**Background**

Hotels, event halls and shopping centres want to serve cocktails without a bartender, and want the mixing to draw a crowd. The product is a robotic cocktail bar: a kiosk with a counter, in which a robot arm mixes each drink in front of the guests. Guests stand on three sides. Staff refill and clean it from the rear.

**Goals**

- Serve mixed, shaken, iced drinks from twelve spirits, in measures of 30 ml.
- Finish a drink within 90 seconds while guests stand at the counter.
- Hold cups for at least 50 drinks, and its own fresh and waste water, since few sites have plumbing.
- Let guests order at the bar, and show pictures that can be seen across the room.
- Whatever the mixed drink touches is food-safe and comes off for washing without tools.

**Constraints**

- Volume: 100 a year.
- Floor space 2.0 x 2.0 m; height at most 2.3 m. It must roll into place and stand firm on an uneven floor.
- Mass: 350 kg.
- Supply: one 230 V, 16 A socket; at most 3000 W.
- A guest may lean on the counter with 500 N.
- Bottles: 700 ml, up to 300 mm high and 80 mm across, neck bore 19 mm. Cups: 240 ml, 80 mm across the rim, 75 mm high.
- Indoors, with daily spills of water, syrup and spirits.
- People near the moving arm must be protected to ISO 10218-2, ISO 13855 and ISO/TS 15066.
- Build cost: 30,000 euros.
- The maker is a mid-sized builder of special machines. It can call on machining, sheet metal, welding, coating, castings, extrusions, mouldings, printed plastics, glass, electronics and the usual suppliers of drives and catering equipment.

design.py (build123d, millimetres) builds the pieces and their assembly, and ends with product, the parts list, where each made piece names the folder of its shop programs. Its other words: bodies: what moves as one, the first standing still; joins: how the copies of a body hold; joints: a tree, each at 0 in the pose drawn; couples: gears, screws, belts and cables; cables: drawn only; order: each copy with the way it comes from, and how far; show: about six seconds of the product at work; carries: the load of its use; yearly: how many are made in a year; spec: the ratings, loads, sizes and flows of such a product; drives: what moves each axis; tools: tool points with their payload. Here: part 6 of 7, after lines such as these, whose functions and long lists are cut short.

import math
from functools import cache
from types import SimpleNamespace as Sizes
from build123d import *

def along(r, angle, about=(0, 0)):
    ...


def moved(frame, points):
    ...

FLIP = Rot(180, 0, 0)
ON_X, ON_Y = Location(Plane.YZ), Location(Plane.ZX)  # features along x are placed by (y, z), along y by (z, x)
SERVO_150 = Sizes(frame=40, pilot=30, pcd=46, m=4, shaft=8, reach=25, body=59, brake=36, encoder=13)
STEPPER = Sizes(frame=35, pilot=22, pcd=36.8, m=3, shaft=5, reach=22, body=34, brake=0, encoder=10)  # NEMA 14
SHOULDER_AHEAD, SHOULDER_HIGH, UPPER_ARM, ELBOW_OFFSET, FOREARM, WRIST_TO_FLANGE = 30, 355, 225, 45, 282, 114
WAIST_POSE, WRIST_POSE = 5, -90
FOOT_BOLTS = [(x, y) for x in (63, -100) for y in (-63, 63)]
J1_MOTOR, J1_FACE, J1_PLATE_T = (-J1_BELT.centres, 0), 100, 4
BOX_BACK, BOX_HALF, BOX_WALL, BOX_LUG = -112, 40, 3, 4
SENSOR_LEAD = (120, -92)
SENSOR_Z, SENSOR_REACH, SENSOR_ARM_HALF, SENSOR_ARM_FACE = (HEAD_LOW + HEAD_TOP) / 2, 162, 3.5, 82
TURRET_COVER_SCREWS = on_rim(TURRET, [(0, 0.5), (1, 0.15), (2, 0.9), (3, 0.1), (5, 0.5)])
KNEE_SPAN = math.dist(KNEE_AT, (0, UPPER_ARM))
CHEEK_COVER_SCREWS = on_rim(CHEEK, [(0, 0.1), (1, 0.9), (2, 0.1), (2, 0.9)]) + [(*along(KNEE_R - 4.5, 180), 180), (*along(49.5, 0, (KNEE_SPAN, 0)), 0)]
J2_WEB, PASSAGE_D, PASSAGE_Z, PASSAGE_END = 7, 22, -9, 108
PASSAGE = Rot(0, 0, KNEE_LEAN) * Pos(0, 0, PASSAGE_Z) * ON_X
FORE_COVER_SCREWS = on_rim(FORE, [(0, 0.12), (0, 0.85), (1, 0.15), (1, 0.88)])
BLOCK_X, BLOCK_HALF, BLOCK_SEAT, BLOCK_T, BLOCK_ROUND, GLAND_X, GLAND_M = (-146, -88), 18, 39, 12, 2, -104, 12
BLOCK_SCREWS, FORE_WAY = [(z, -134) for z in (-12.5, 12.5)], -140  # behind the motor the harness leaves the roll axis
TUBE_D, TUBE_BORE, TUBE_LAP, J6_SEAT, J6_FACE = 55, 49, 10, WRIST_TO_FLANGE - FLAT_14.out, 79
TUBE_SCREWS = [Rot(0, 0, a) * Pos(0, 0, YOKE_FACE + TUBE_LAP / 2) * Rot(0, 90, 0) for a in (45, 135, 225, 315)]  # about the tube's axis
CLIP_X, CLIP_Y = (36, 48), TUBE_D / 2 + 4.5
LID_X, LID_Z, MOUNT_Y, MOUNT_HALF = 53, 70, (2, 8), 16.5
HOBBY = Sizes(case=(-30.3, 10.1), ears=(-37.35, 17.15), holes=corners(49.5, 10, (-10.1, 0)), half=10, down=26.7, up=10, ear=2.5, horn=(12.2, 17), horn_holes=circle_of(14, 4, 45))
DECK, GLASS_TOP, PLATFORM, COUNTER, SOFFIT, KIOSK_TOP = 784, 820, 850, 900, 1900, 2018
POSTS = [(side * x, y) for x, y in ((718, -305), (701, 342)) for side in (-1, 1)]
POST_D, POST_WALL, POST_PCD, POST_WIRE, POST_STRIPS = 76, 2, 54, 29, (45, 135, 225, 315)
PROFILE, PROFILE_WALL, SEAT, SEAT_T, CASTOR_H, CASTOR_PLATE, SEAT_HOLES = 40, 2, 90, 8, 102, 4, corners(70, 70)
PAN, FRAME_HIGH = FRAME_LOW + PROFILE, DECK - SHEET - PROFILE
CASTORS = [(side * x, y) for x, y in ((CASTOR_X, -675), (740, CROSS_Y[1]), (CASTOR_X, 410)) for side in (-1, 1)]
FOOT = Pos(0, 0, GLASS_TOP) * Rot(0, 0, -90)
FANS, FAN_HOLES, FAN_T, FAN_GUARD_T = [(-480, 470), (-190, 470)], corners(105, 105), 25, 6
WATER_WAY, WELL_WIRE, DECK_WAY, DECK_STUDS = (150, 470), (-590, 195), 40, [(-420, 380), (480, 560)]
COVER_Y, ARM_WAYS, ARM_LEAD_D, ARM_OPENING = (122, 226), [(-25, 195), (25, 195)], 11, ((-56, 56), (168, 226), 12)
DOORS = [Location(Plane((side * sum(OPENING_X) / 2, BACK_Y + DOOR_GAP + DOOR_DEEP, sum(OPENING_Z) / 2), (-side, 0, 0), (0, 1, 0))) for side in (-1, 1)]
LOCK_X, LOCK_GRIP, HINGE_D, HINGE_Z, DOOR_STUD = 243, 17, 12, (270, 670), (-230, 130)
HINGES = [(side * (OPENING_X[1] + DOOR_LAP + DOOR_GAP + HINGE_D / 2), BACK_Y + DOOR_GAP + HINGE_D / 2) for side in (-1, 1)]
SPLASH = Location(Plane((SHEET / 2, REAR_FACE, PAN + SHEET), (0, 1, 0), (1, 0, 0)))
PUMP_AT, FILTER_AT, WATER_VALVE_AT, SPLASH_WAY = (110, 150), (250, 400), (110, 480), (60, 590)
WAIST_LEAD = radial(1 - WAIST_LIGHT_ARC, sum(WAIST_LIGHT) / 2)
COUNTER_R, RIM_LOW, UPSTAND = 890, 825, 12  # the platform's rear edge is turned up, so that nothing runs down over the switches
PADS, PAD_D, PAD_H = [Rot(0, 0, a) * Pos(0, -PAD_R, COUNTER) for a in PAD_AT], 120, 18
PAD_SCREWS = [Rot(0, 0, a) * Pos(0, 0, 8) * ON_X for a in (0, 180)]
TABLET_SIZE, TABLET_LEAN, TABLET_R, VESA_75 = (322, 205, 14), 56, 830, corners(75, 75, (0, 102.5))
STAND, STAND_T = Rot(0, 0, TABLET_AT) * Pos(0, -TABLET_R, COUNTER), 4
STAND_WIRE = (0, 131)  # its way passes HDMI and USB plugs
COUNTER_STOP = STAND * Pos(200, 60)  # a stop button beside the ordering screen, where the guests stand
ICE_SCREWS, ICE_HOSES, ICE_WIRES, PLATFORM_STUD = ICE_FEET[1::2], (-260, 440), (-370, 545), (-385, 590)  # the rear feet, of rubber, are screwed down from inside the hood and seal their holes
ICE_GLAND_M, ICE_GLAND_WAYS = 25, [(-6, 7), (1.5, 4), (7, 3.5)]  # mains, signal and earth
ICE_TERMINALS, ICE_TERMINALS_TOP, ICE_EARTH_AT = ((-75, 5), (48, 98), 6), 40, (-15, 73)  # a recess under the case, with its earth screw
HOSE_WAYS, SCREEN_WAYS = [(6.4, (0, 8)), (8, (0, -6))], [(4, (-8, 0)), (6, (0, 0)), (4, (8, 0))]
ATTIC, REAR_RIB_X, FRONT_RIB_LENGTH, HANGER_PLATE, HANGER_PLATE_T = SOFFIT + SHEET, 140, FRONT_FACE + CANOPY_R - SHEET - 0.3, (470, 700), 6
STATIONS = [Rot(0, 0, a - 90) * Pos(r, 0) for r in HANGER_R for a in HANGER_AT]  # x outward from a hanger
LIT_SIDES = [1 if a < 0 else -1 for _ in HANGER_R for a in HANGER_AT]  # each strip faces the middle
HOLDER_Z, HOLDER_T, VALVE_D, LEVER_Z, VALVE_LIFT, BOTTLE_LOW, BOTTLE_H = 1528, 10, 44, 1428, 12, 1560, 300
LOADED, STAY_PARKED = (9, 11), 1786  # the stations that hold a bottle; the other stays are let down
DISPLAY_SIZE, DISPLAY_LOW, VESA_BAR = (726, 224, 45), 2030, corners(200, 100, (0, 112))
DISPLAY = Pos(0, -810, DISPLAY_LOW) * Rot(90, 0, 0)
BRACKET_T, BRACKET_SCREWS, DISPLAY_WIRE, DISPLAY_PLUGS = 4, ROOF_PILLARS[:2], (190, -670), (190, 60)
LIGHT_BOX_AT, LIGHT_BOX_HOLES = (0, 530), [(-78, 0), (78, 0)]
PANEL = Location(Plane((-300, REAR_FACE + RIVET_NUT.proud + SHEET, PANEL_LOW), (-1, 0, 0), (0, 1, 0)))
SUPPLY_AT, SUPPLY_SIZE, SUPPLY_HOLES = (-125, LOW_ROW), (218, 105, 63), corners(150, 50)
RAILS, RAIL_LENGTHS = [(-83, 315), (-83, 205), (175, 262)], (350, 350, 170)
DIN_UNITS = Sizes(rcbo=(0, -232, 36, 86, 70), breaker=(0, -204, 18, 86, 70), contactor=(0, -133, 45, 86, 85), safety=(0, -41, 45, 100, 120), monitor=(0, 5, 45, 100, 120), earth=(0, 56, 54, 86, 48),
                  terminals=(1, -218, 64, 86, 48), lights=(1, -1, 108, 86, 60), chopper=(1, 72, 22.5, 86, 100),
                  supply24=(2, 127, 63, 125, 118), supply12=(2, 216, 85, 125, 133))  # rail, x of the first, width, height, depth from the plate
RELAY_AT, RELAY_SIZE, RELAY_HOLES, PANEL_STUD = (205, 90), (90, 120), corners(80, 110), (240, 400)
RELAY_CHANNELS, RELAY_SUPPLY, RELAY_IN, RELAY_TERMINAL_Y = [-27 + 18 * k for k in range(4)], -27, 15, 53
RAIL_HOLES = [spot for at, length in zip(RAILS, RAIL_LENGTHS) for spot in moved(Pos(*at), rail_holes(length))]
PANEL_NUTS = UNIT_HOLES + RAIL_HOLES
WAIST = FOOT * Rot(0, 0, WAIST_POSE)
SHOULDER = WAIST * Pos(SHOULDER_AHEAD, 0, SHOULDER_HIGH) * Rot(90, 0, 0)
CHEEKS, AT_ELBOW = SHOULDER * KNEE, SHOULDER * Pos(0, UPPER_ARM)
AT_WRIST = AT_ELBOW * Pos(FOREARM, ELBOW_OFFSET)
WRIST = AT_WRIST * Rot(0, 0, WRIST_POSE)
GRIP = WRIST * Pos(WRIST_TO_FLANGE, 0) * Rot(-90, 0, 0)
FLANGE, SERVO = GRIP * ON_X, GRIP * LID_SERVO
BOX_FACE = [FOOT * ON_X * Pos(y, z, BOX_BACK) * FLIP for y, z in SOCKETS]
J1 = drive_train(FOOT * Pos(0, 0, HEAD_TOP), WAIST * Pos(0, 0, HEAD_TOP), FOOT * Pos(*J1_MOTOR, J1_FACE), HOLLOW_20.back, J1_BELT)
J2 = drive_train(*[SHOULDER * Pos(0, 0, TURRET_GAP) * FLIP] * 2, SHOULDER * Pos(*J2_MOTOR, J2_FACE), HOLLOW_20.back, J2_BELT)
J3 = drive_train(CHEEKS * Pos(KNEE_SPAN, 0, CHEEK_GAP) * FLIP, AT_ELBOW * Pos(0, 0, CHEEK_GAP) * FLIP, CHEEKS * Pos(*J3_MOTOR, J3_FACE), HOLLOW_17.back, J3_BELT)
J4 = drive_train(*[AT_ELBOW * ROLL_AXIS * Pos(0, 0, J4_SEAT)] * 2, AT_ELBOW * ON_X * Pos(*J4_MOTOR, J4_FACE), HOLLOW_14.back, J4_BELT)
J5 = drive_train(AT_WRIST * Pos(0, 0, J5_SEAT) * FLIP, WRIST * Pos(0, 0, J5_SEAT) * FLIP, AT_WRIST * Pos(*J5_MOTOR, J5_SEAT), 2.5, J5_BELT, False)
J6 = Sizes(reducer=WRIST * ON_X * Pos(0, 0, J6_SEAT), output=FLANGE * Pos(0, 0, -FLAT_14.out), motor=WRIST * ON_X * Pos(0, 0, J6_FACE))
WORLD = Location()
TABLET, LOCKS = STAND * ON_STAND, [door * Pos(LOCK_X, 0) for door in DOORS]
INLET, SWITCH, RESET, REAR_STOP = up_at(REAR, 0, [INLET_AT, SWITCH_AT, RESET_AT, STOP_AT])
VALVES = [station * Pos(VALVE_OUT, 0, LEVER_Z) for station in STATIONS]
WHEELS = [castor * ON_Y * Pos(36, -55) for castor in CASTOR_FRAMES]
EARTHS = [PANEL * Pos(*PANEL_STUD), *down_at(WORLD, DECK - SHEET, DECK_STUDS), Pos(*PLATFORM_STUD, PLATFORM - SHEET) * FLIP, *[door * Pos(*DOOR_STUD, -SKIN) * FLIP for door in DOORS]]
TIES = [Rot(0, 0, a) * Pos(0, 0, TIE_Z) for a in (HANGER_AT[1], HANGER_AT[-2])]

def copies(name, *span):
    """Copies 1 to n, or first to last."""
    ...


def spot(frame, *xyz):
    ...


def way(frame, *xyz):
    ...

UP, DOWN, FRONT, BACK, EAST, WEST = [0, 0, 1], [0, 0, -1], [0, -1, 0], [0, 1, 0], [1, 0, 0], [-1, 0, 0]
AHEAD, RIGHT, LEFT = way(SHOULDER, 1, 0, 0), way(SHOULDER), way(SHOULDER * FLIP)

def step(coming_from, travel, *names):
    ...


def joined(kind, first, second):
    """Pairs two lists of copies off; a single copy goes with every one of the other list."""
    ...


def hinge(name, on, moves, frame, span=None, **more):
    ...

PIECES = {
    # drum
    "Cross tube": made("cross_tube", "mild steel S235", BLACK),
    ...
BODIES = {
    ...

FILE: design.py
    "right door": ["Door-2", "Right hinge knuckle-1", "Left hinge knuckle-2", "Lock barrel-2", "Lock nut-2", "Earth stud-6", "Earth washer-6", "Earth nut-6"],
    "left lock": ["Lock plug-1"],
    "right lock": ["Lock plug-2"],
    "castor 1": ["Castor wheel-1"],
    "castor 2": ["Castor wheel-2"],
    "castor 3": ["Castor wheel-3"],
    "castor 4": ["Castor wheel-4"],
    "castor 5": ["Castor wheel-5"],
    "castor 6": ["Castor wheel-6"],
    "fan 1": ["Fan rotor-1"],
    "fan 2": ["Fan rotor-2"],
    "stop button": ["Stop button head-1"],
    "counter stop button": ["Stop button head-2"],
    "reset button": ["Reset button head-1"],
    "main switch": ["Main switch knob-1"],
    "elbow": ["Small grommet-2", "Trunnion-2", "Trunnion liner-2", *copies("Trunnion screw", 5, 8), "Bearing inner ring-2", "J3 reducer output-1", *copies("J3 output screw", 12), "Elbow-1", "Elbow cap-1",
        "Cap screw-1", "Cap nose screw-1", "Cap bridge-1", *copies("Bridge screw", 2), *copies("Shim pack", 2), "Roll motor bracket-1", *copies("Roll bracket screw", 2), "J4 stator-1", "J4 brake-1",
        "J4 encoder-1", *copies("J4 motor screw", 4), "J4 reducer housing-1", *copies("J4 flange screw", 8), "J4 belt-1"],
    "valve 1": ["Valve plunger-1"],
    "valve 2": ["Valve plunger-2"],
    "valve 3": ["Valve plunger-3"],
    "valve 4": ["Valve plunger-4"],
    "valve 5": ["Valve plunger-5"],
    "valve 6": ["Valve plunger-6"],
    "valve 7": ["Valve plunger-7"],
    "valve 8": ["Valve plunger-8"],
    "valve 9": ["Valve plunger-9"],
    "valve 10": ["Valve plunger-10"],
    "valve 11": ["Valve plunger-11"],
    "valve 12": ["Valve plunger-12"],
    "J1 rotor": ["J1 rotor-1", "J1 pulley-1", "J1 pulley screw-1"],
    "turret": ["J1 reducer output-1", *copies("J1 output screw", 8), "Neck-1", "Turret-1", "Turret support-1", *copies("Neck screw", 4), *copies("Neck dowel", 2), "Waist sleeve-1", "Turret shutter-1",
        *copies("Turret screw", 4), *copies("Turret dowel", 2), *copies("Turret gasket", 2), "Turret cover right-1", "Turret cover left-1", *copies("Turret cover screw", 10), "J2 stator-1",
        "J2 brake-1", "J2 encoder-1", *copies("J2 motor screw", 4), "J2 reducer housing-1", *copies("J2 flange screw", 12), "J2 belt-1", "Bearing outer ring-1"],
    "J1 input": ["J1 wave generator-1", "J1 wheel-1", *copies("J1 wheel screw", 3)],
    "J2 rotor": ["J2 rotor-1", "J2 pulley-1", "J2 pulley screw-1"],
    "upper arm": ["J2 reducer output-1", *copies("J2 output screw", 8), "Trunnion-1", "Trunnion liner-1", *copies("Trunnion screw", 4), "Bearing inner ring-1", "Bearing outer ring-2", "Upper arm-1",
        "Upper arm cheek-1", "Upper arm support-1", "Core plug-1", *copies("Cheek screw", 4), *copies("Support screw", 4), *copies("Knee dowel", 2), *copies("Upper arm gasket", 2),
        "Upper arm cover right-1", "Upper arm cover left-1", *copies("Upper arm cover screw", 12), "J3 stator-1", "J3 brake-1", "J3 encoder-1", *copies("J3 motor screw", 4), "J3 reducer housing-1",
        *copies("J3 flange screw", 12), "J3 belt-1"],
    "J2 input": ["J2 wave generator-1", "J2 wheel-1", *copies("J2 wheel screw", 3)],
    "J3 rotor": ["J3 rotor-1", "J3 pulley-1", "J3 pulley screw-1"],
    "J3 input": ["J3 wave generator-1", "J3 wheel-1", *copies("J3 wheel screw", 3)],
    "J4 rotor": ["J4 rotor-1", "J4 pulley-1", "J4 pulley screw-1"],
    "forearm": ["J4 reducer output-1", *copies("J4 output screw", 8), "Roll hub-1", "Roll sleeve-1", "Forearm-1", "Forearm support-1", "Forearm shutter-1", *copies("Forearm screw", 4),
        *copies("Forearm dowel", 2), "Cable block-1", *copies("Block screw", 2), "Tool cable gland-1", *copies("Forearm gasket", 2), "Forearm cover right-1", "Forearm cover left-1", *copies("Forearm cover screw", 8), "J5 stator-1", "J5 brake-1",
        "J5 encoder-1", *copies("J5 motor screw", 4), "J5 reducer housing-1", *copies("J5 flange screw", 6), "J5 belt-1", "Wrist outer ring-1"],
    "J4 input": ["J4 wave generator-1", "J4 wheel-1", *copies("J4 wheel screw", 3)],
    "J5 rotor": ["J5 rotor-1", "J5 pulley-1", "J5 pulley screw-1"],
    "wrist": ["J5 reducer output-1", "Wrist yoke-1", *copies("J5 output screw", 4), "Wrist trunnion-1", *copies("Wrist trunnion screw", 4), "Wrist liner-1", "Wrist inner ring-1", "Wrist tube-1",
        *copies("Tube screw", 4), "Cable clip-1", "J6 stator-1", "J6 encoder-1", *copies("J6 motor screw", 4), "J6 reducer housing-1", *copies("J6 flange screw", 6)],
    "J5 input": ["J5 wave generator-1", "J5 wheel-1", "J5 wheel screw-1"],
    "J6 rotor": ["J6 rotor-1", "J6 wave generator-1"],
    "tool": ["J6 reducer output-1", "Tool adapter-1", "Tool plate-1", *copies("Tool screw", 4), "Tool dowel-1", "Shaker saddle-1", *copies("Saddle screw", 2), "Shaker strap-1", *copies("Strap screw", 2),
        "Cup fork-1", *copies("Fork screw", 2), "Shaker-1", "Shaker top-1", "Lid servo mount-1", *copies("Mount screw", 2), "Lid servo-1", *copies("Servo screw", 4)],
    "lid": ["Lid servo horn-1", "Lid hinge-1", *copies("Horn screw", 4), "Lid lever-1", *copies("Lever screw", 4), "Lid plug-1", "Plug screw-1", "Lid seal-1"],
}

UPPER_RAIL = ["Residual current breaker-1", *copies("Branch breaker", 3), *copies("Contactor", 2), "Safety relay-1", "Motion monitor-1", "Earth terminals-1"]
LOWER_RAIL = [*copies("Terminal row", 3), "Drum light controller-1", "Brake chopper-1"]
SUPPLY_RAIL = ["Control supply-1", "Light supply-1"]

# Frame, pan and deck are MIG welded, the skins stitched inside; canopy, posts, cup tower and drip tray are TIG welded. The seams of tray, hood and both kerbs, and all round the sump and the kerbed deck, are watertight.
# Each weldment is coated before anything is screwed to it, with threads and earth faces masked.
# Lights are taped on, and so is the mirror, but only within 200 of the axis: its rim is free to move with heat. The tower's panes, the basin and the posts' trims are set in silicone. A push-in silicone strip closes the gaps round the deck glass and pulls out again; it is not drawn
# Screws in the arm and on the tool, set screws too, go in with medium thread locker; those of the reducers are class 12.9. The three thumb screws that free shaker and lid plug for washing stay dry.
JOINS = [
    *joined("weld", copies("Frame rail", 4), ["Cross tube-1"]), *joined("weld", copies("Frame rail", 4), ["Cross tube-2"]), *joined("weld", copies("Frame rail", 5, 6), ["Cross tube-3"]), *joined("weld", copies("Frame rail", 5, 6), ["Cross tube-4"]),
    *joined("weld", copies("Front stub", 2), ["Cross tube-1"]), *joined("weld", copies("Rear stub", 2), ["Cross tube-2"]), *joined("weld", copies("Castor pad", 6), [*copies("Front stub", 2), "Cross tube-2", "Cross tube-2", *copies("Rear stub", 2)]),
    *joined("weld", ["Floor pan-1"], [*copies("Cross tube", 2), *copies("Front stub", 2), *copies("Rear stub", 2), *copies("Upright", 6), "Column-1", "Splash wall-1", "Sump kerb-1", "Drum skin-1", "Rear wall-1"]),
    *joined("weld", copies("Upright", 2), ["Cross tube-3"]), *joined("weld", copies("Upright", 3, 6), ["Cross tube-4"]), *joined("weld", ["Column-1"], [*copies("Frame rail", 5, 6), "Arm seat-1"]), *joined("weld", copies("Post seat", 4), copies("Cross tube", 3, 4)),
    *joined("weld", ["Deck-1"], [*copies("Cross tube", 3, 4), *copies("Post seat", 4), "Splash wall-1", "Switch hood-1", "Deck kerb-1", "Lead cover-1", "Drum skin-1", "Rear wall-1"]), ["Rear wall-1", "Drum skin-1", "weld"],
    *joined("weld", ["Deck kerb-1"], ["Switch hood-1", "Rear wall-1"]), ["Sump kerb-1", "Splash wall-1", "weld"],
    *joined("weld", copies("Left hinge knuckle", 2), copies("Door", 2)), *joined("weld", copies("Right hinge knuckle", 2), ["Door-2", "Door-1"]), *joined("weld", copies("Tray end", 2), ["Drip tray-1"]),
    *joined("weld", ["Counter top-1"], ["Counter rim-1", "Well wall-1", *copies("Counter end", 2), *copies("Counter leg", 8)]), *joined("weld", ["Well wall-1"], ["Platform-1", *copies("Glass tab", 6), *copies("Counter foot", 5)]),
    *joined("weld", ["Platform-1"], [*copies("Glass tab", 7, 8), *copies("Counter foot", 6, 7)]),
    *joined("weld", ["Tower shell-1"], [*copies("Tower end", 2), "Tower shelf-1"]), *joined("weld", copies("Post plug", 4), copies("Post", 4)), *joined("weld", copies("Post foot", 4), copies("Post", 4)),
    *joined("weld", ["Soffit-1"], ["Fascia-1", "Rear fascia-1", *copies("Cross rib", 2), "Front rib-1", "Middle rib-1", *copies("Rear rib", 2), *copies("Roof pillar", 8)]), *joined("weld", ["Cross rib-1"], ["Front rib-1", "Middle rib-1", *copies("Hanger plate", 2)]),
    *joined("weld", ["Cross rib-2"], ["Middle rib-1", *copies("Rear rib", 2)]), *joined("weld", copies("Canopy seat", 4), copies("Cross rib", 2)), *joined("weld", ["Front rib-1"], [*copies("Hanger plate", 2), "Fascia-1"]), *joined("weld", ["Controller pad-1"], copies("Rear rib", 2)),
    *joined("glue", ["Drum skin-1"], ["Skirt light-1", "Waist light-1"]), ["Well light-1", "Well wall-1", "glue"], ["Platform light-1", "Platform-1", "glue"], ["Ring light-1", "Soffit-1", "glue"],
    *joined("press", copies("Lead sleeve", 29), ["Soffit-1"]), ["Lead sleeve-30", "Drum skin-1", "press"],
    *joined("glue", copies("Post light", 16), copies("Post", 4)), *joined("glue", copies("Hanger light", 12), copies("Hanger", 12)), *joined("glue", copies("Stay pad", 12), copies("Bottle stay", 12)), *joined("glue", copies("Cable bush", 2), ["Post seat-3", "Canopy seat-3"]),
    ["Mirror-1", "Deck-1", "glue"], ["Display face-1", "Display case-1", "glue"], *joined("glue", copies("Glass pad", 8), copies("Glass tab", 8)), *joined("glue", copies("Post trim", 4), ["Counter top-1"]), ["Basin-1", "Counter top-1", "glue"], *joined("glue", ["Tower shell-1"], [*copies("Level pane", 2), "Cup pane-1"]),
    *joined("press", ["Electrical plate-1"], [*copies("Relay standoff", 4), *copies("Plate nut", len(PANEL_NUTS))]), *joined("press", copies("Earth stud", 6), ["Electrical plate-1", "Deck-1", "Deck-1", "Platform-1", *copies("Door", 2)]), *joined("press", ["Counter top-1"], [*copies("Pad standoff", 6), *copies("Guard nut", 3), *copies("Stand nut", 2)]),
    *joined("press", [*copies("Fan nut", 8), *copies("Scanner nut", 8)], ["Floor pan-1"]), *joined("press", copies("Deck nut", 7), ["Deck-1"]), *joined("press", copies("Plumbing nut", 8), ["Splash wall-1"]), *joined("press", copies("Rear wall nut", 10), ["Rear wall-1"]), *joined("press", copies("Tower nut", 6), ["Tower shell-1"]),
    *joined("crimp", copies("Rivet nut", 4), ["Upright-5", "Upright-3"]),  # drawn without the collar that setting folds up
    *joined("clamp", ["DIN rail-1"], UPPER_RAIL), *joined("clamp", ["DIN rail-2"], LOWER_RAIL), *joined("clamp", ["Supply rail-1"], SUPPLY_RAIL),
    *joined("glue", copies("Pad sensor", 3), copies("Serving pad", 3)), *joined("glue", copies("Leak probe", 2), ["Drip tray-1", "Floor pan-1"]), ["Cable clip-1", "Wrist tube-1", "glue"],
    ["Tap-1", "Tap fitting-1", "crimp"],  # the fitting's ferrule bites the tube
    *joined("rests", copies("Valve body", 12), copies("Valve holder", 12)), *joined("rests", copies("Bottle", 2), [f"Valve body-{k}" for k in LOADED]),  # a bottle is pushed onto the valve's cork, and its stay holds both down
    *joined("rests", ["Deck glass-1"], copies("Glass pad", 8)), *joined("rests", copies("Cup", 3), copies("Serving pad", 3)), ["Cup stack-1", "Cup dropper-1", "rests"], *joined("rests", ["Drip tray-1"], ["Floor pan-1"]), *joined("rests", copies("Tank", 2), ["Drip tray-1"]),
    *joined("press", copies("Neck dowel", 2), ["Neck-1"]), *joined("press", copies("Turret dowel", 2), ["Turret-1"]), *joined("press", copies("Knee dowel", 2), ["Upper arm-1"]), *joined("press", copies("Forearm dowel", 2), ["Forearm-1"]), ["Tool dowel-1", "Tool adapter-1", "press"],
    *joined("press", [*copies("Bearing inner ring", 2), "Wrist inner ring-1"], [*copies("Trunnion", 2), "Wrist trunnion-1"]),  # the outer rings slide in their seats
    ["Waist sleeve-1", "Neck-1", "press"], ["Roll sleeve-1", "Forearm-1", "press"], ["Core plug-1", "Upper arm-1", "glue"], *joined("glue", [*copies("Trunnion liner", 2), "Wrist liner-1"], [*copies("Trunnion", 2), "Wrist trunnion-1"]),
    ["J6 wave generator-1", "J6 rotor-1", "glue"],  # retaining compound; the flat carries the torque
    ["Shaker-1", "Shaker saddle-1", "clamp"], ["Shaker-1", "Shaker strap-1", "clamp"],
]

# Through belt and reducer each brake gives less than that reducer's peak: 47, 96, 34, 11 and 16 N m.
# The controller keeps the tool off the kiosk and the arm's own base, and J6 within 180 either way while the lid's cable is plugged in.
# name, link that carries it, link that it moves, axis, range from the pose drawn, reducer's ratio, rated and peak torque, speed, brake
AXES = [
    ("J1", "frame", "turret", WAIST, [-170 - WAIST_POSE, 170 - WAIST_POSE], 50, 25, 56, 370, True),
    ("J2", "turret", "upper arm", SHOULDER, [-110, 80], 100, 52, 107, 200, True),
    ("J3", "upper arm", "elbow", AT_ELBOW, [-70, 165], 50, 21, 44, 425, True),
    ("J4", "elbow", "forearm", J4.reducer, [-185, 185], 50, 5.4, 18, 300, True),
    ("J5", "forearm", "wrist", WRIST, [-125 - WRIST_POSE, 125 - WRIST_POSE], 100, 5.4, 19, 300, True),
    ("J6", "wrist", "tool", FLANGE, [-360, 360], 50, 3.7, 5.4, 180, False),
]
JOINTS, COUPLES, DRIVES_OF_AXES = [], [], []
for (name, on, moves, axis, span, ratio, rated, peak, speed, brake), train in zip(AXES, (J1, J2, J3, J4, J5, J6)):
    belted = train is not J6
    fast = f"{name} input" if belted else f"{name} rotor"
    JOINTS += [hinge(name, on, moves, axis, span), hinge(fast, on, fast, train.wheel if belted else train.motor)]
    same_way = Vector(JOINTS[-1]["axis"]).dot(Vector(way(axis))) > 0
    COUPLES.append({"follows": fast, "drive": name, "ratio": -ratio if same_way else ratio, "between": [f"{name} wave generator-1", f"{name} reducer output-1"], "unit": True})
    if belted:
        JOINTS.append(hinge(f"{name} rotor", on, f"{name} rotor", train.motor))
        COUPLES.append({"follows": f"{name} rotor", "drive": fast, "between": [f"{name} pulley-1", f"{name} wheel-1"], "belt": f"{name} belt-1"})
    DRIVES_OF_AXES.append({"joint": name, "by": [f"{name} stator-1", f"{name} rotor-1"], "rated": rated, "peak": peak, "speed": speed, "brake": brake})
JOINTS += [
    hinge("lid", "tool", "lid", SERVO * FLIP, [0, 100]),
    *[{"name": f"valve {k}", "type": "slide", "on": "frame", "moves": f"valve {k}", "at": spot(valve), "axis": UP, "range": [0, VALVE_LIFT]} for k, valve in enumerate(VALVES, 1)],
    hinge("left door", "frame", "left door", Pos(*HINGES[0], HINGE_Z[0]), [0, 155], holds_by="hand", after={"left lock": 90}),
    hinge("right door", "frame", "right door", Pos(*HINGES[1], HINGE_Z[0]) * FLIP, [0, 155], holds_by="hand", after={"right lock": 90}),
    hinge("left lock", "left door", "left lock", LOCKS[0], [0, 90], holds_by=["Lock plug-1", "Lock barrel-1"]),
    hinge("right lock", "right door", "right lock", LOCKS[1], [0, 90], holds_by=["Lock plug-2", "Lock barrel-2"]),
    *[{"name": name, "type": "slide", "on": "frame", "moves": name, "at": spot(button), "axis": way(button * FLIP), "range": [0, stroke]}
      for name, button, stroke in (("stop button", REAR_STOP, 5), ("counter stop button", COUNTER_STOP, 5), ("reset button", RESET, 3))],
    hinge("main switch", "frame", "main switch", SWITCH, [0, 90], holds_by=["Main switch knob-1", "Main switch body-1"]),
    *[hinge(f"fan {k}", "frame", f"fan {k}", Pos(*fan, PAN)) for k, fan in enumerate(FANS, 1)],
    *[hinge(f"castor {k}", "frame", f"castor {k}", wheel) for k, wheel in enumerate(WHEELS, 1)],  # they stand on their feet; swivel and foot screw are drawn fixed
]


def motor_of(name):
    return [f"{name} {part}-1" for part in ("stator", "rotor", "encoder", "brake") if f"{name} {part}" in PIECES]


def reducer_of(name):
    return [f"{name} {part}-1" for part in ("reducer housing", "reducer output", "wave generator")]


def belt_on(name):
    """The endless belt is looped round the motor's pulley, and slides onto the reducer's from the side while the motor is slack."""
    return {"put": [f"{name} belt-1"], "in_place": "wound"}


def pulley_on(name, hub):
    """On the bench, where a driver reaches its set screw."""
    return [step(way(hub), 40, f"{name}-1"), step(way(hub, 1, 0, 0), 40, f"{name} screw-1")]


def motor_in(name, train, travel):
    """A motor goes in with its pulley; its screws are tightened when the belt is on and taut."""
    return [group(f"{name} motor", first(*motor_of(name)), *pulley_on(f"{name} pulley", train.hub)), step(LEFT, travel, f"@{name} motor"), belt_on(name), step(RIGHT, 60, *copies(f"{name} motor screw", 4))]


def trunnion_in(name, rings, k=1):
    """Its bearing is pressed on beforehand, by the inner ring."""
    return [group(f"{name} {k}", first(f"{name}-{k}"), step(LEFT, 20, f"{rings} inner ring-{k}", f"{rings} outer ring-{k}")), step(LEFT, 70, f"@{name} {k}"), step(LEFT, 70, *copies(f"{name} screw", 4 * k - 3, 4 * k))]


def covers_on(name, screws):
    return [step(RIGHT, 60, f"{name} gasket-1"), step(RIGHT, 80, f"{name} cover right-1"), step(RIGHT, 50, *copies(f"{name} cover screw", screws)),
            step(LEFT, 60, f"{name} gasket-2"), step(LEFT, 80, f"{name} cover left-1"), step(LEFT, 50, *copies(f"{name} cover screw", screws + 1, 2 * screws))]


def group(name, *steps):
    return {"group": name, "steps": list(steps)}


def first(*names):
    return {"put": list(names)}


def led_in(names, *path):
    return {"put": names, "path": [list(Vector(direction) * length) for direction, length in path]}


def with_inserts(sheet, name, direction, *inserts):
    """A sheet whose nuts, studs or standoffs are pressed in before it is welded."""
    return group(name, first(sheet), step(direction, 20, *inserts))


def from_inside(names, x):
    """What comes through a rear opening and goes up under the deck."""
    return led_in(names, (DOWN, 150), (EAST, math.copysign(150, x) - x))


TOOL_OUT, TOOL_IN, TOOL_UP, TOOL_DOWN = way(FLANGE), way(FLANGE * FLIP), way(GRIP), way(GRIP * FLIP)
ARM_ORDER = [
    group("waist drive", first("Base head-1"), step(UP, 60, *reducer_of("J1")), step(UP, 40, *copies("J1 flange screw", 12)), step(DOWN, 30, "J1 wheel-1"), step(DOWN, 30, *copies("J1 wheel screw", 3)), step(DOWN, 40, *copies("Motor post", 4)),
          group("waist motor", first(*motor_of("J1")), step(UP, 40, "Waist motor plate-1"), step(UP, 40, *copies("J1 motor screw", 4)), *pulley_on("J1 pulley", J1.hub), belt_on("J1")),
          step(DOWN, 60, "@waist motor"), step(DOWN, 100, *copies("Motor post screw", 4))),
    first("Foot plate-1"), step(UP, 20, "Base shell-1"), step(DOWN, 30, *copies("Shell screw", 5)), step(UP, 120, "@waist drive"), step(UP, 50, *copies("Head screw", 5)),
    group("connector box", first("Connector box-1"), step(BACK, 30, *copies("Arm socket", 2)), step(FRONT, 50, *copies("Arm socket nut", 2))), step(BACK, 60, "@connector box"), step(UP, 170, *copies("Box screw", 4)),
    step(EAST, 30, "Sensor arm-1"), step(EAST, 100, *copies("Sensor arm screw", 2)), step(FRONT, 80, "Cup sensor-1"), step(BACK, 90, *copies("Sensor screw", 2)),
    group("turret", first("Neck-1"), step(UP, 90, "Waist sleeve-1"), step(UP, 20, *copies("Neck dowel", 2)), step(UP, 30, "Turret-1"), step(DOWN, 60, *copies("Neck screw", 4)), step(LEFT, 30, *copies("Turret dowel", 2))),
    step(UP, 80, "@turret"), step(UP, 270, *copies("J1 output screw", 8)), step(LEFT, 130, "Turret shutter-1"),
    step(LEFT, 160, *reducer_of("J2")), step(LEFT, 130, *copies("J2 flange screw", 12)), step(RIGHT, 40, "J2 wheel-1"), step(RIGHT, 40, *copies("J2 wheel screw", 3)),
    *motor_in("J2", J2, 200),
    group("upper arm", first("Upper arm-1"), step(way(SHOULDER * PASSAGE * FLIP), 20, "Core plug-1"), step(RIGHT, 20, *copies("Knee dowel", 2))),
    step(LEFT, 120, "@upper arm"), step(LEFT, 110, *copies("J2 output screw", 8)), *trunnion_in("Trunnion", "Bearing"), step(LEFT, 70, "Trunnion liner-1"),
    step(LEFT, 70, "Turret support-1"), step(LEFT, 60, *copies("Turret screw", 4)),
    step(RIGHT, 70, "Upper arm cheek-1"), step(RIGHT, 70, *copies("Cheek screw", 4)),
    step(LEFT, 180, *reducer_of("J3")), step(LEFT, 140, *copies("J3 flange screw", 12)), step(RIGHT, 30, "J3 wheel-1"), step(RIGHT, 30, *copies("J3 wheel screw", 3)),
    *motor_in("J3", J3, 210),
    step(LEFT, 140, "Elbow-1"), step(LEFT, 120, *copies("J3 output screw", 12)), *trunnion_in("Trunnion", "Bearing", 2), step(LEFT, 60, "Trunnion liner-2"),
    step(LEFT, 70, "Upper arm support-1"), step(LEFT, 70, *copies("Support screw", 4)),
    group("roll motor", first(*motor_of("J4")), step(AHEAD, 50, "Roll motor bracket-1"), step(AHEAD, 20, "Small grommet-2"), step(AHEAD, 30, *copies("J4 motor screw", 4)), *pulley_on("J4 pulley", J4.hub), belt_on("J4")),
    step(UP, 30, *copies("Shim pack", 2)), step(UP, 110, "@roll motor"),
    group("roll reducer", first(*reducer_of("J4")), step(way(J4.wheel), 20, "J4 wheel-1"), step(way(J4.wheel), 20, *copies("J4 wheel screw", 3))),
    step(AHEAD, 70, "@roll reducer"), step(AHEAD, 40, *copies("J4 flange screw", 8)), step(UP, 40, *copies("Roll bracket screw", 2)),
    step(UP, 30, "Cap bridge-1"), step(UP, 40, *copies("Bridge screw", 2)), step(UP, 40, "Elbow cap-1"), step(UP, 40, "Cap screw-1", "Cap nose screw-1"),
    group("forearm", first("Forearm-1"), step(AHEAD, 290, "Roll sleeve-1"), step(LEFT, 70, *copies("Forearm dowel", 2))),
    step(AHEAD, 20, "Roll hub-1"), step(AHEAD, 90, "@forearm"), step(AHEAD, 230, *copies("J4 output screw", 8)), step(LEFT, 130, "Forearm shutter-1"),
    step(UP, 30, "Cable block-1"), step(UP, 30, *copies("Block screw", 2), "Tool cable gland-1"),
    group("pitch reducer", first(*reducer_of("J5")), *pulley_on("J5 wheel", J5.wheel)), step(LEFT, 140, "@pitch reducer"), step(LEFT, 130, *copies("J5 flange screw", 6)), *motor_in("J5", J5, 160),
    group("wrist tube", first("Wrist tube-1"), step(TOOL_IN, 80, *motor_of("J6")), step(TOOL_OUT, 30, *copies("J6 motor screw", 4)), step(TOOL_OUT, 30, *reducer_of("J6")), step(TOOL_OUT, 40, *copies("J6 flange screw", 6))),
    group("wrist", first("Wrist yoke-1"), step(TOOL_OUT, 30, "@wrist tube"), *[step(way(WRIST * ON_X * radius), 15, screw) for radius, screw in zip(TUBE_SCREWS, copies("Tube screw", 4))], step(TOOL_UP, 20, "Cable clip-1")),
    step(LEFT, 120, "@wrist"), step(LEFT, 110, *copies("J5 output screw", 4)), *trunnion_in("Wrist trunnion", "Wrist"), step(LEFT, 70, "Wrist liner-1"),
    step(LEFT, 70, "Forearm support-1"), step(LEFT, 70, *copies("Forearm screw", 4)),
    *covers_on("Turret", len(TURRET_COVER_SCREWS)), *covers_on("Upper arm", len(CHEEK_COVER_SCREWS)), *covers_on("Forearm", len(FORE_COVER_SCREWS)),
]
TOOL_ORDER = [
    group("saddle", first("Shaker saddle-1"), step(TOOL_UP, 20, "Lid servo mount-1"), step(TOOL_DOWN, 30, *copies("Mount screw", 2)), step(way(SERVO), 90, "Lid servo-1", "Lid servo horn-1"), step(way(SERVO), 60, *copies("Servo screw", 4))),
    group("tool", first("Tool plate-1"), step(TOOL_OUT, 20, "@saddle"), step(TOOL_IN, 30, *copies("Saddle screw", 2)), step(TOOL_DOWN, 20, "Cup fork-1"), step(TOOL_DOWN, 20, *copies("Fork screw", 2)),
          step(TOOL_IN, 20, "Tool adapter-1"), step(TOOL_IN, 20, "Tool dowel-1")),
    step(TOOL_OUT, 20, "@tool"), step(TOOL_OUT, 230, *copies("Tool screw", 4)), step(TOOL_OUT, 190, "Shaker-1", "Shaker top-1"), step(TOOL_OUT, 130, "Shaker strap-1"), step(TOOL_IN, 40, *copies("Strap screw", 2)),
    step(TOOL_UP, 60, "Lid hinge-1"), step(way(SERVO), 50, *copies("Horn screw", 4)),
    group("lid", first("Lid plug-1"), step(TOOL_DOWN, 20, "Lid seal-1"), step(TOOL_UP, 20, "Lid lever-1"), step(TOOL_UP, 20, "Plug screw-1")), step(TOOL_UP, 60, "@lid"), step(TOOL_UP, 30, *copies("Lever screw", 4)),
]
ORDER = [
    # the drum's weldment
    first(*copies("Cross tube", 2)), step(UP, 60, *copies("Frame rail", 4), *copies("Front stub", 2), *copies("Rear stub", 2)), step(DOWN, 20, *copies("Castor pad", 6)),
    group("floor pan", first("Floor pan-1"), step(DOWN, 20, *copies("Fan nut", 8)), step(UP, 20, *copies("Scanner nut", 8))), step(UP, 20, "@floor pan"),
    step(UP, 20, *copies("Upright", 6), "Column-1"), with_inserts("Splash wall-1", "splash wall", WEST, *copies("Plumbing nut", 8)), step(UP, 20, "@splash wall"), step(UP, 40, "Sump kerb-1"),
    step(UP, 90, *copies("Cross tube", 3, 4)), step(UP, 90, *copies("Frame rail", 5, 6)), step(UP, 60, *copies("Post seat", 4)),
    group("deck", first("Deck-1"), step(UP, 20, *copies("Earth stud", 2, 3)), step(DOWN, 20, *copies("Deck nut", 7))), step(UP, 40, "@deck"), step(UP, 20, "Arm seat-1"), step(UP, 40, "Lead cover-1"),
    with_inserts("Rear wall-1", "rear wall", FRONT, *copies("Rear wall nut", 10)), step(BACK, 30, "@rear wall"), step(UP, 80, "Switch hood-1"), step(UP, 80, "Deck kerb-1"), step(UP, 760, "Drum skin-1"),
    *[step(DOWN, 30, f"Castor body-{k}", f"Castor wheel-{k}", f"Castor foot-{k}") for k in range(1, len(CASTORS) + 1)], step(DOWN, 110, *copies("Castor screw", 24)),
    step(UP, 20, *copies("Wide grommet", 4)), step(DOWN, 160, *copies("Presence sensor", 4)), step(DOWN, 160, *copies("Scanner screw", 8)),
    step(way(WAIST_LEAD), 20, "Lead sleeve-30"), {"put": ["Skirt light-1", "Waist light-1"], "in_place": "wound"}, step(UP, 70, "Deck grommet-1", "Lead grommet-6"), step(UP, 20, "Lead grommet-1"), step(EAST, 20, "Small grommet-1"),
    *[from_inside([f"Earth {part}-{k}"], x) for k, (x, _) in enumerate(DECK_STUDS, 2) for part in ("washer", "nut")], step(BACK, 380, *copies("Rivet nut", 4)),
    *[step(BACK, 30, f"{name} body-1", f"{name} {head}-1") for name, head in (("Stop button", "head"), ("Reset button", "head"), ("Main switch", "knob"))],
    *[led_in([f"{name} {part}-1" for name in ("Stop button", "Reset button", "Main switch")], (FRONT, 30), (UP, 80)) for part in ("nut", "contacts")],
    step(BACK, 50, "Mains inlet-1"), step(BACK, 50, *copies("Inlet screw", 2)), step(UP, 80, "Mirror-1"),
    # the posts are shimmed plumb and to one height, set to a template of the soffit's holes and screwed down from above; the counter is lowered over them
    step(UP, 70, *copies("Post shims", 16)),
    *[entry for k in range(1, len(POSTS) + 1) for entry in (group(f"post {k}", first(f"Post-{k}"), step(DOWN, 20, f"Post foot-{k}"), step(UP, 20, f"Post plug-{k}")), step(UP, 140, f"@post {k}"))],
    step(UP, 1150, *copies("Post foot washer", 16)), step(UP, 1150, *copies("Post foot screw", 16)), from_inside(["Cable bush-1"], POSTS[2][0]),
    group("counter", first("Counter top-1"), step(DOWN, 20, *copies("Pad standoff", 6), *copies("Guard nut", 3), *copies("Stand nut", 2)), step(DOWN, 20, "Well wall-1", "Counter rim-1", *copies("Counter leg", 8)), step(DOWN, 130, *copies("Counter end", 2)),
          with_inserts("Platform-1", "platform", UP, "Earth stud-4"), step(DOWN, 80, "@platform"), step(DOWN, 40, *copies("Glass tab", 8), *copies("Counter foot", 7)), step(DOWN, 80, "Earth washer-4"), step(DOWN, 80, "Earth nut-4"),
          step(DOWN, 80, "Ice maker gland-1"), step(UP, 70, "Ice maker gland nut-1", "Hose grommet-1", "Screen grommet-1", *copies("Lead grommet", 2, 5)), step(UP, 100, *copies("Glass pad", 8)),
          step(UP, 30, "Stop button body-2", "Stop button head-2"), step(DOWN, 130, "Stop button nut-2"), step(DOWN, 130, "Stop button contacts-2"),
          step(UP, 20, *copies("Pad collar", 3)), step(DOWN, 130, *copies("Collar screw", 9)), step(UP, 40, "Guard-1"), step(UP, 340, *copies("Guard screw", 3)),
          step(UP, 90, "Basin-1", "Tap fitting-1"), step(UP, 120, "Drain-1"), step(DOWN, 130, "Drain nut-1", "Tap nut-1"), step(UP, 40, "Tap-1"),
          {"put": ["Well light-1", "Platform light-1"], "in_place": "wound"},
          group("tower", first("Tower shell-1"), led_in(copies("Tower nut", 6), (EAST, 15), (UP, 700)), step(DOWN, 320, "Tower shelf-1"), step(DOWN, 20, "Tower end-1"), step(UP, 20, "Tower end-2"),
                led_in(["Shelf grommet-1"], (UP, 20), (WEST, 100)), led_in(["Cup dropper-1"], (UP, 10), (WEST, 140)), led_in(copies("Dropper screw", 4), (UP, 60), (WEST, 140)),
                led_in(["Cup pane-1", *copies("Level pane", 2)], (BACK, 40), (WEST, 140)), led_in(["Cup stack-1"], (UP, 100), (WEST, 120)), step(WEST, 20, "Tower door-1"), step(WEST, 20, *copies("Tower door screw", 6))),
          step(UP, 330, "@tower"), step(DOWN, 130, *copies("Tower screw", 4))),
    step(UP, 1150, "@counter"), step(UP, 140, *copies("Leg screw", 7)), step(UP, 1020, *copies("Post trim", 4)),
    group("ice maker", first("Ice maker-1"), step(DOWN, 50, "Ice maker earth washer-1"), step(DOWN, 50, "Ice maker earth screw-1")), led_in(["@ice maker"], (UP, UPSTAND + 8), (BACK, 320)), led_in(copies("Ice maker screw", 2), (DOWN, 150), (BACK, 80)),
    # the arm
    group("arm", *ARM_ORDER, *TOOL_ORDER), step(UP, 120, "@arm"), *[led_in([bolt], (UP, 35), (EAST, 2 * x)) for bolt, (x, _) in zip(copies("Foot bolt", 4), moved(FOOT, FOOT_BOLTS))],
    step(UP, 90, *copies("Arm lead grommet", 2)), step(BACK, 30, *copies("Arm plug", 2)),
    # the canopy
    *[step(way(WORLD, *along(1, a), 0), 10, *copies("Post light", 16)[k::4]) for k, a in enumerate(POST_STRIPS)],
    group("canopy", first("Soffit-1"), step(UP, 20, *copies("Cross rib", 2), *copies("Roof pillar", 8)), step(UP, 130, "Front rib-1", "Middle rib-1", *copies("Rear rib", 2)), step(UP, 130, *copies("Canopy seat", 4), *copies("Hanger plate", 2), "Controller pad-1"), step(UP, 140, "Fascia-1"), step(UP, 140, "Rear fascia-1"),
          step(DOWN, 20, *copies("Lead sleeve", 29)), step(DOWN, 20, "Ring light-1"), step(UP, 130, "Light controller-1"), step(UP, 130, *copies("Light controller screw", 2))),
    step(UP, 30, "@canopy"), step(UP, 140, *copies("Post cap", 4)), step(UP, 140, *copies("Post head screw", 16), *copies("Tower screw", 5, 8), "Cable bush-2"),
    # the stations
    *[entry for k, (station, side) in enumerate(zip(STATIONS, LIT_SIDES), 1) for entry in (
        group(f"hanger {k}", first(f"Hanger-{k}"), step(way(station, 0, side, 0), 20, f"Hanger light-{k}"), step(way(station, 1, 0, 0), 70, f"Valve holder-{k}"), step(way(station, -1, 0, 0), 45, f"Holder screw-{k}"),
              *([led_in([f"Valve body-{k}", f"Valve plunger-{k}"], (UP, 13), (way(station, 0, 1, 0), 60)), step(UP, 40, f"Bottle-{LOADED.index(k) + 1}")] if k in LOADED else []),
              group(f"stay {k}", first(f"Bottle stay-{k}"), step(DOWN, 20, f"Stay pad-{k}")), step(UP, 130, f"@stay {k}"), step(way(station, -1, 0, 0), 20, f"Stay screw-{k}")),
        step(DOWN, 20, f"@hanger {k}"))],
    step(UP, 140, *copies("Hanger screw", 12)), *[led_in([tie], (way(frame, 0, 1, 0), 20), (DOWN, 200)) for frame, tie in zip(TIES * 2, [*copies("Inner tie", 2), *copies("Outer tie", 2)])],
    *[led_in([screw], (way(station, -1, 0, 0), 25), (DOWN, 200)) for station, screw in zip(STATIONS, copies("Tie screw", 12))], step(UP, 20, "Roof-1"), step(UP, 20, *copies("Roof screw", 6)), step(UP, 20, "Roof grommet-1"),
    group("display", first("Display case-1", "Display face-1"), step(BACK, 20, "Display bracket-1"), step(BACK, 80, *copies("Display screw", 4))), step(UP, 20, "@display"), step(UP, 250, *copies("Bracket screw", 2)),
    # inside the drum
    *[led_in([f"Fan frame-{k}", f"Fan rotor-{k}"], (UP, 60), (BACK, 260)) for k in (1, 2)], led_in(copies("Fan guard", 2), (UP, 40), (BACK, 260)), step(UP, 50, *copies("Fan screw", 8)),

    group("electrics", first("Electrical plate-1"), step(FRONT, 30, *copies("Relay standoff", 4), *copies("Plate nut", len(PANEL_NUTS)), "Earth stud-1"), step(BACK, 30, *copies("Servo drive", 5), "Stepper drive-1", "Motion card-1", "Host computer-1", "Drive supply-1", *copies("DIN rail", 2), "Supply rail-1", "Relay board-1", "Earth washer-1"),
          step(BACK, 100, "Earth nut-1", *copies("Unit screw", 16), *copies("Rail screw", len(RAIL_HOLES)), *copies("Relay board screw", 4)), step(FRONT, 20, *copies("Supply screw", 4)),
          *[step(EAST, 520, unit) for unit in UPPER_RAIL[::-1] + LOWER_RAIL[::-1]], *[step(WEST, 200, unit) for unit in SUPPLY_RAIL]),
    step(BACK, 380, "@electrics"), step(BACK, 380, *copies("Plate screw", 4)),
    led_in(["Leak probe-2"], (UP, 100), (WEST, 400), (BACK, 520)),
    group("tray", first("Drip tray-1"), step(WEST, 20, "Tray end-1"), step(EAST, 20, "Tray end-2"), step(UP, 60, "Leak probe-1")), led_in(["@tray"], (UP, 80), (EAST, 34), (BACK, 380)),
    *[led_in([part], (EAST, 50), (BACK, 340)) for part in ["Rinse pump-1", "Rinse valve-1", "Water filter-1"]], step(EAST, 90, *copies("Plumbing screw", 8)),
    *[entry for k, can in enumerate(("Fresh", "Waste"), 1) for entry in (group(f"can {k}", first(f"Tank-{k}"), step(UP, 360, f"{can} level switch-1")), led_in([f"@can {k}"], (UP, 80), (BACK, 380)))],
    *[entry for k, (hands, door) in enumerate(zip((("Left", "Right"), ("Right", "Left")), DOORS), 1) for entry in (
        group(f"door {k}", first(f"Door-{k}"), step(BACK, 30, f"Earth stud-{k + 4}"), *[step(way(door, -1, 0, 0), 20, f"{hand} hinge knuckle-{n}", f"{hand} hinge leaf-{n}") for n, hand in enumerate(hands, 1)],
              step(FRONT, 30, f"Earth washer-{k + 4}"), step(FRONT, 30, f"Earth nut-{k + 4}"), step(BACK, 30, f"Lock barrel-{k}"), step(FRONT, 30, f"Lock nut-{k}"), step(FRONT, 30, f"Lock plug-{k}")),
        led_in([f"@door {k}"], (way(door, -1, 0, 0), 8.5), (BACK, 40)))],
    step(BACK, 20, *copies("Hinge screw", 8)),
    # what comes off again for service, from above
    led_in(["Deck glass-1"], (UP, 110), (FRONT, 1140)),
    step(UP, 20, *copies("Pad board", 3), *copies("Pad gasket", 3)), step(UP, 20, *copies("Pad board screw", 6)), step(UP, 20, *copies("Serving pad", 3)), step(UP, 20, *copies("Pad sensor", 3)),
    *[step(way(place), 25, screw) for place, screw in zip([pad * radius for pad in PADS for radius in PAD_SCREWS], copies("Pad screw", 6))],
    group("ordering screen", first("Ordering screen case-1", "Ordering screen face-1"), step(way(TABLET * FLIP), 30, "Tablet stand-1"), step(way(TABLET * FLIP), 30, *copies("Tablet screw", 4))),
    step(UP, 40, "@ordering screen"), step(UP, 200, *copies("Stand screw", 2)),
    # valves and stock
    *[led_in([f"Valve body-{k}", f"Valve plunger-{k}"], (UP, 13), (way(station, 0, 1, 0), 60), (DOWN, 200)) for k, station in enumerate(STATIONS, 1) if k not in LOADED],
    step(UP, 30, *copies("Cup", 3)),
]


def on(frame, *points, body="frame"):
    return [(body, (frame * Pos(*point)).position) for point in points]


def lane(route, r, angle):
    """A route that runs at a distance r beside another."""
    heading = (route[1][1] - route[0][1]).normalized()
    shift, beside = Plane((0, 0, 0), z_dir=heading).from_local_coords(along(r, angle)), []
    for (body, here), (_, after) in zip(route, route[1:] + route[-1:]):
        onward = (after - here).normalized() if after != here else heading
        shift -= heading * shift.dot(heading + onward) / heading.dot(heading + onward)
        beside.append((body, here + shift))
        shift, heading = shift - onward * shift.dot(onward), onward
    return beside


def cable(d, route, finish="black rubber"):
    """Straight runs, with bends of four diameters at the corners."""
    legs = [b - a for (_, a), (_, b) in zip(route, route[1:])]
    rooms = [leg.length * (0.49 if 0 < k < len(legs) - 1 else 0.9) for k, leg in enumerate(legs)]
    through = [(*route[0], legs[0])]
    for (body, corner), before, after, *room in zip(route[1:], legs, legs[1:], rooms, rooms[1:]):
        reach = min(4 * d * math.tan(math.radians(before.get_angle(after)) / 2) + 0.5, *room)
        through += [(body, corner - before.normalized() * reach, before), (body, corner + after.normalized() * reach, after)]
    through.append((*route[-1], legs[-1]))
    return {"d": d, "finish": finish, "through": [[body, [round(v, 2) for v in at], [round(v, 4) for v in heading.normalized()]] for body, at, heading in through]}


# The arm's harness runs on the axis of each joint that it passes. A motor's lead is a bundle of FEP cores in a braid: encoder, brake, and phases of 1 mm2 (J1, J2), 0.75 (J3) or 0.35 (the wrist).
# Plugs at the motors, ring terminals and cable ties are not drawn
TRUNK = (on(FOOT, (-40, 0, 26), (0, 0, 26)) + on(SHOULDER, (-SHOULDER_AHEAD, -167, 0), (-57, -147, 0), (-59, -111.5, 0), (-59, -104, -60), (0, 0, -62), body="turret")
         + on(SHOULDER, (0, 0, PASSAGE_Z), body="upper arm") + on(CHEEKS, (-25, -27, PASSAGE_Z), (-26, -31, -72), (KNEE_SPAN, 0, -74), body="upper arm")
         + on(AT_ELBOW, (0, 0, -31), (-9, 24, -25), (-9, ELBOW_OFFSET, 0), body="elbow") + on(AT_WRIST, (FORE_WAY, 0, 0), (FORE_WAY, 9, -44), (-112, 25, -44), (-70, 22, -44), (0, 0, -47), body="forearm"))
# The tool's cable loops from the gland to the clip on the wrist, and lies low over the adapter with slack for the roll: it stays under the valves' levers.
TOOL_LOOP = (on(AT_WRIST, (FORE_WAY, 0, 0), (FORE_WAY, 29, 0), (GLAND_X, 29, 0), (GLAND_X, 112, 0), (-18, 112, 0), body="forearm") + on(WRIST, (21, 73, 0), (21, CLIP_Y, 0), (64, CLIP_Y, 0), (82, 50, -10), body="wrist")
             + on(GRIP, (-8, 48, 28), (14, 30, 40), (14, -44, 42), (LID_X, -44, 52), (LID_X, MOUNT_Y[1] - HOBBY.down, 52), body="tool"))
ARM_HARNESS = [cable(d, on(FOOT, (BOX_BACK + 12, side * 19, z), (-88, side * 19, z), (-70, side * 30, z), (-35, side * 30, z)) + lane(TRUNK, r, angle)[1:shared] + end) for d, side, z, r, angle, shared, end in (
    (5.5, 1, 27, 5.2, 30, 5, on(J2.motor, (-47, 0, -93), (-25.5, 0, -93), body="turret")),
    (5, -1, 24, 4.9, 150, 10, on(J3.motor, (0, 0, -SERVO_150.body - SERVO_150.brake - 35), (0, 0, -SERVO_150.body - SERVO_150.brake - SERVO_150.encoder), body="upper arm")),
    (3.5, 1, 33, 4.2, 270, 11, on(AT_ELBOW, (0, 0, -32), (-7, 8, -21), body="elbow")),
    (3.5, -1, 28.5, 2.1, 90, 15, on(J5.motor, (-32, 0, -77), (-17, 0, -77), body="forearm")),
    (3.5, -1, 32, 2.1, 210, 19, on(WRIST, (0, 0, -9), (J6_FACE - STEPPER.body - STEPPER.encoder, 0, -9), body="wrist")),
    (3.5, -1, 35.5, 2.1, 330, 14, TOOL_LOOP))]
ARM_HARNESS += [cable(5.5, on(FOOT, (BOX_BACK + 12, 12, 28), (J1_MOTOR[0] - 22.5, 12, 28))),
                cable(3, on(FOOT, (9, SENSOR_REACH - 22, 134), (9, 100, 130), (SENSOR_LEAD[1], 85, SENSOR_LEAD[0]), (SENSOR_LEAD[1], -10, SENSOR_LEAD[0]), (-87, -19, 39), (BOX_BACK + 12, -19, 39)))]


def pole(at, z, dx=0, dy=0):
    return at[0] + dx, at[1] + dy, z


def din(unit, dx, end, nth=0):
    """A terminal on a rail unit's upper (1) or lower (-1) step."""
    rail, x, width, height, depth = getattr(DIN_UNITS, unit)
    return x + nth * (width + 1) + dx, RAILS[rail][1] + end * (height / 2 - 10), depth - 22


def fused(volts, k, end):
    """Way k of that voltage's terminal row."""
    return din("terminals", 8 * (k - 3.5), end, (48, 24, 12).index(volts))


def safety(k, end):
    return din("safety", 5.5 * (k - 3.5), end)


def light(k):
    return off(din("lights", 12 * k - 42, -1), 140 + 3 * k)


def socket(at, size, row, dy=0):
    return pole(at, size[2] + 8, -1, row * 0.6 * size[1] / 2 + dy)


def off(terminal, out=150):
    """From a terminal of the plate out to the plane of the wiring."""
    return on(PANEL, terminal, (*terminal[:2], out))


def jumper(d, start, end, finish, out=145):
    return cable(d, off(start, out) + off(end, out)[::-1], finish)


def riser(way_through, top=DECK + 40):
    return on(WORLD, (*way_through, 690), (*way_through, top))


def past_plate(y):
    """Round the plate's outer edge, and forward under the deck."""
    return on(WORLD, (-610, 449, 660), (-610, y, 660))


def down_the_hood(frame, dy, back, out):
    """From a terminal behind the rear wall down through the deck."""
    x, y, _ = (frame * Pos(0, dy, -out)).position
    return on(frame, (0, dy, -back), (0, dy, -out)) + on(WORLD, (x, y, 690))


def stud(k, out=70, body="frame"):
    return on(EARTHS[k], (0, 0, 14), (0, 0, out), body=body)


def relay(k):
    return pole(RELAY_AT, 18, RELAY_CHANNELS[k], RELAY_TERMINAL_Y)


def supply(k):
    return pole(SUPPLY_AT, 20, SUPPLY_SIZE[0] / 2 - 8, -36 + 18 * k)


def up_the_post(r, angle):
    """Clear of the rail supplies, and through the left rear post."""
    x, y = along(r, angle, POSTS[2])
    return on(WORLD, (x + 90, y + 125, 560), (x, y, 640), (x, y, OVER_RIBS))


def to_the_display(dx):
    x, y = DISPLAY_WIRE[0] + dx, DISPLAY_WIRE[1]
    return on(WORLD, (x, y, OVER_RIBS), (x, y, DISPLAY_LOW + DISPLAY_PLUGS[1])) + on(DISPLAY, (DISPLAY_PLUGS[0] + dx, DISPLAY_PLUGS[1], -DISPLAY_SIZE[2]))


def to_the_light_box(dx, dy):
    x, y = LIGHT_BOX_AT[0] + dx, LIGHT_BOX_AT[1] + dy
    return on(WORLD, (x, y, OVER_RIBS), (x, y, ATTIC + SEAT_T + 50))


def to_the_screen(k):
    x, y = STAND_WIRE[0] + SCREEN_WAYS[k][1][0], STAND_WIRE[1]
    return past_plate(-350) + on(STAND, (x, y, -220), (x, y, 110)) + on(TABLET, (x, 185, -TABLET_SIZE[2]))


def to_the_wet_side(k):
    """Through the splash wall's grommet: five round one."""
    at = along(3.7 * (k < 5), 72 * k, SPLASH_WAY)
    return on(WORLD, (-150, 489, 700)) + on(SPLASH, (*at, -110), (*at, 110))


def to_the_ice_maker(k, top=PLATFORM + ICE_TERMINALS_TOP):
    return riser((ICE_WIRES[0] + ICE_GLAND_WAYS[k][0], ICE_WIRES[1]), top)


def arm_lead(k):
    """From a plug on the arm's base down through the cover, and back between the plate's upright and the splash wall to where it fans out."""
    x, y, z = (BOX_FACE[k] * Pos(0, 0, 46)).position
    low = FAN_OUTS[k][2]
    return on(WORLD, (x, y, z), (*ARM_WAYS[k], z), (*ARM_WAYS[k], 740), (-15, ARM_WAYS[k][1], low), (-15, FAN_OUTS[k][1], low), FAN_OUTS[k])
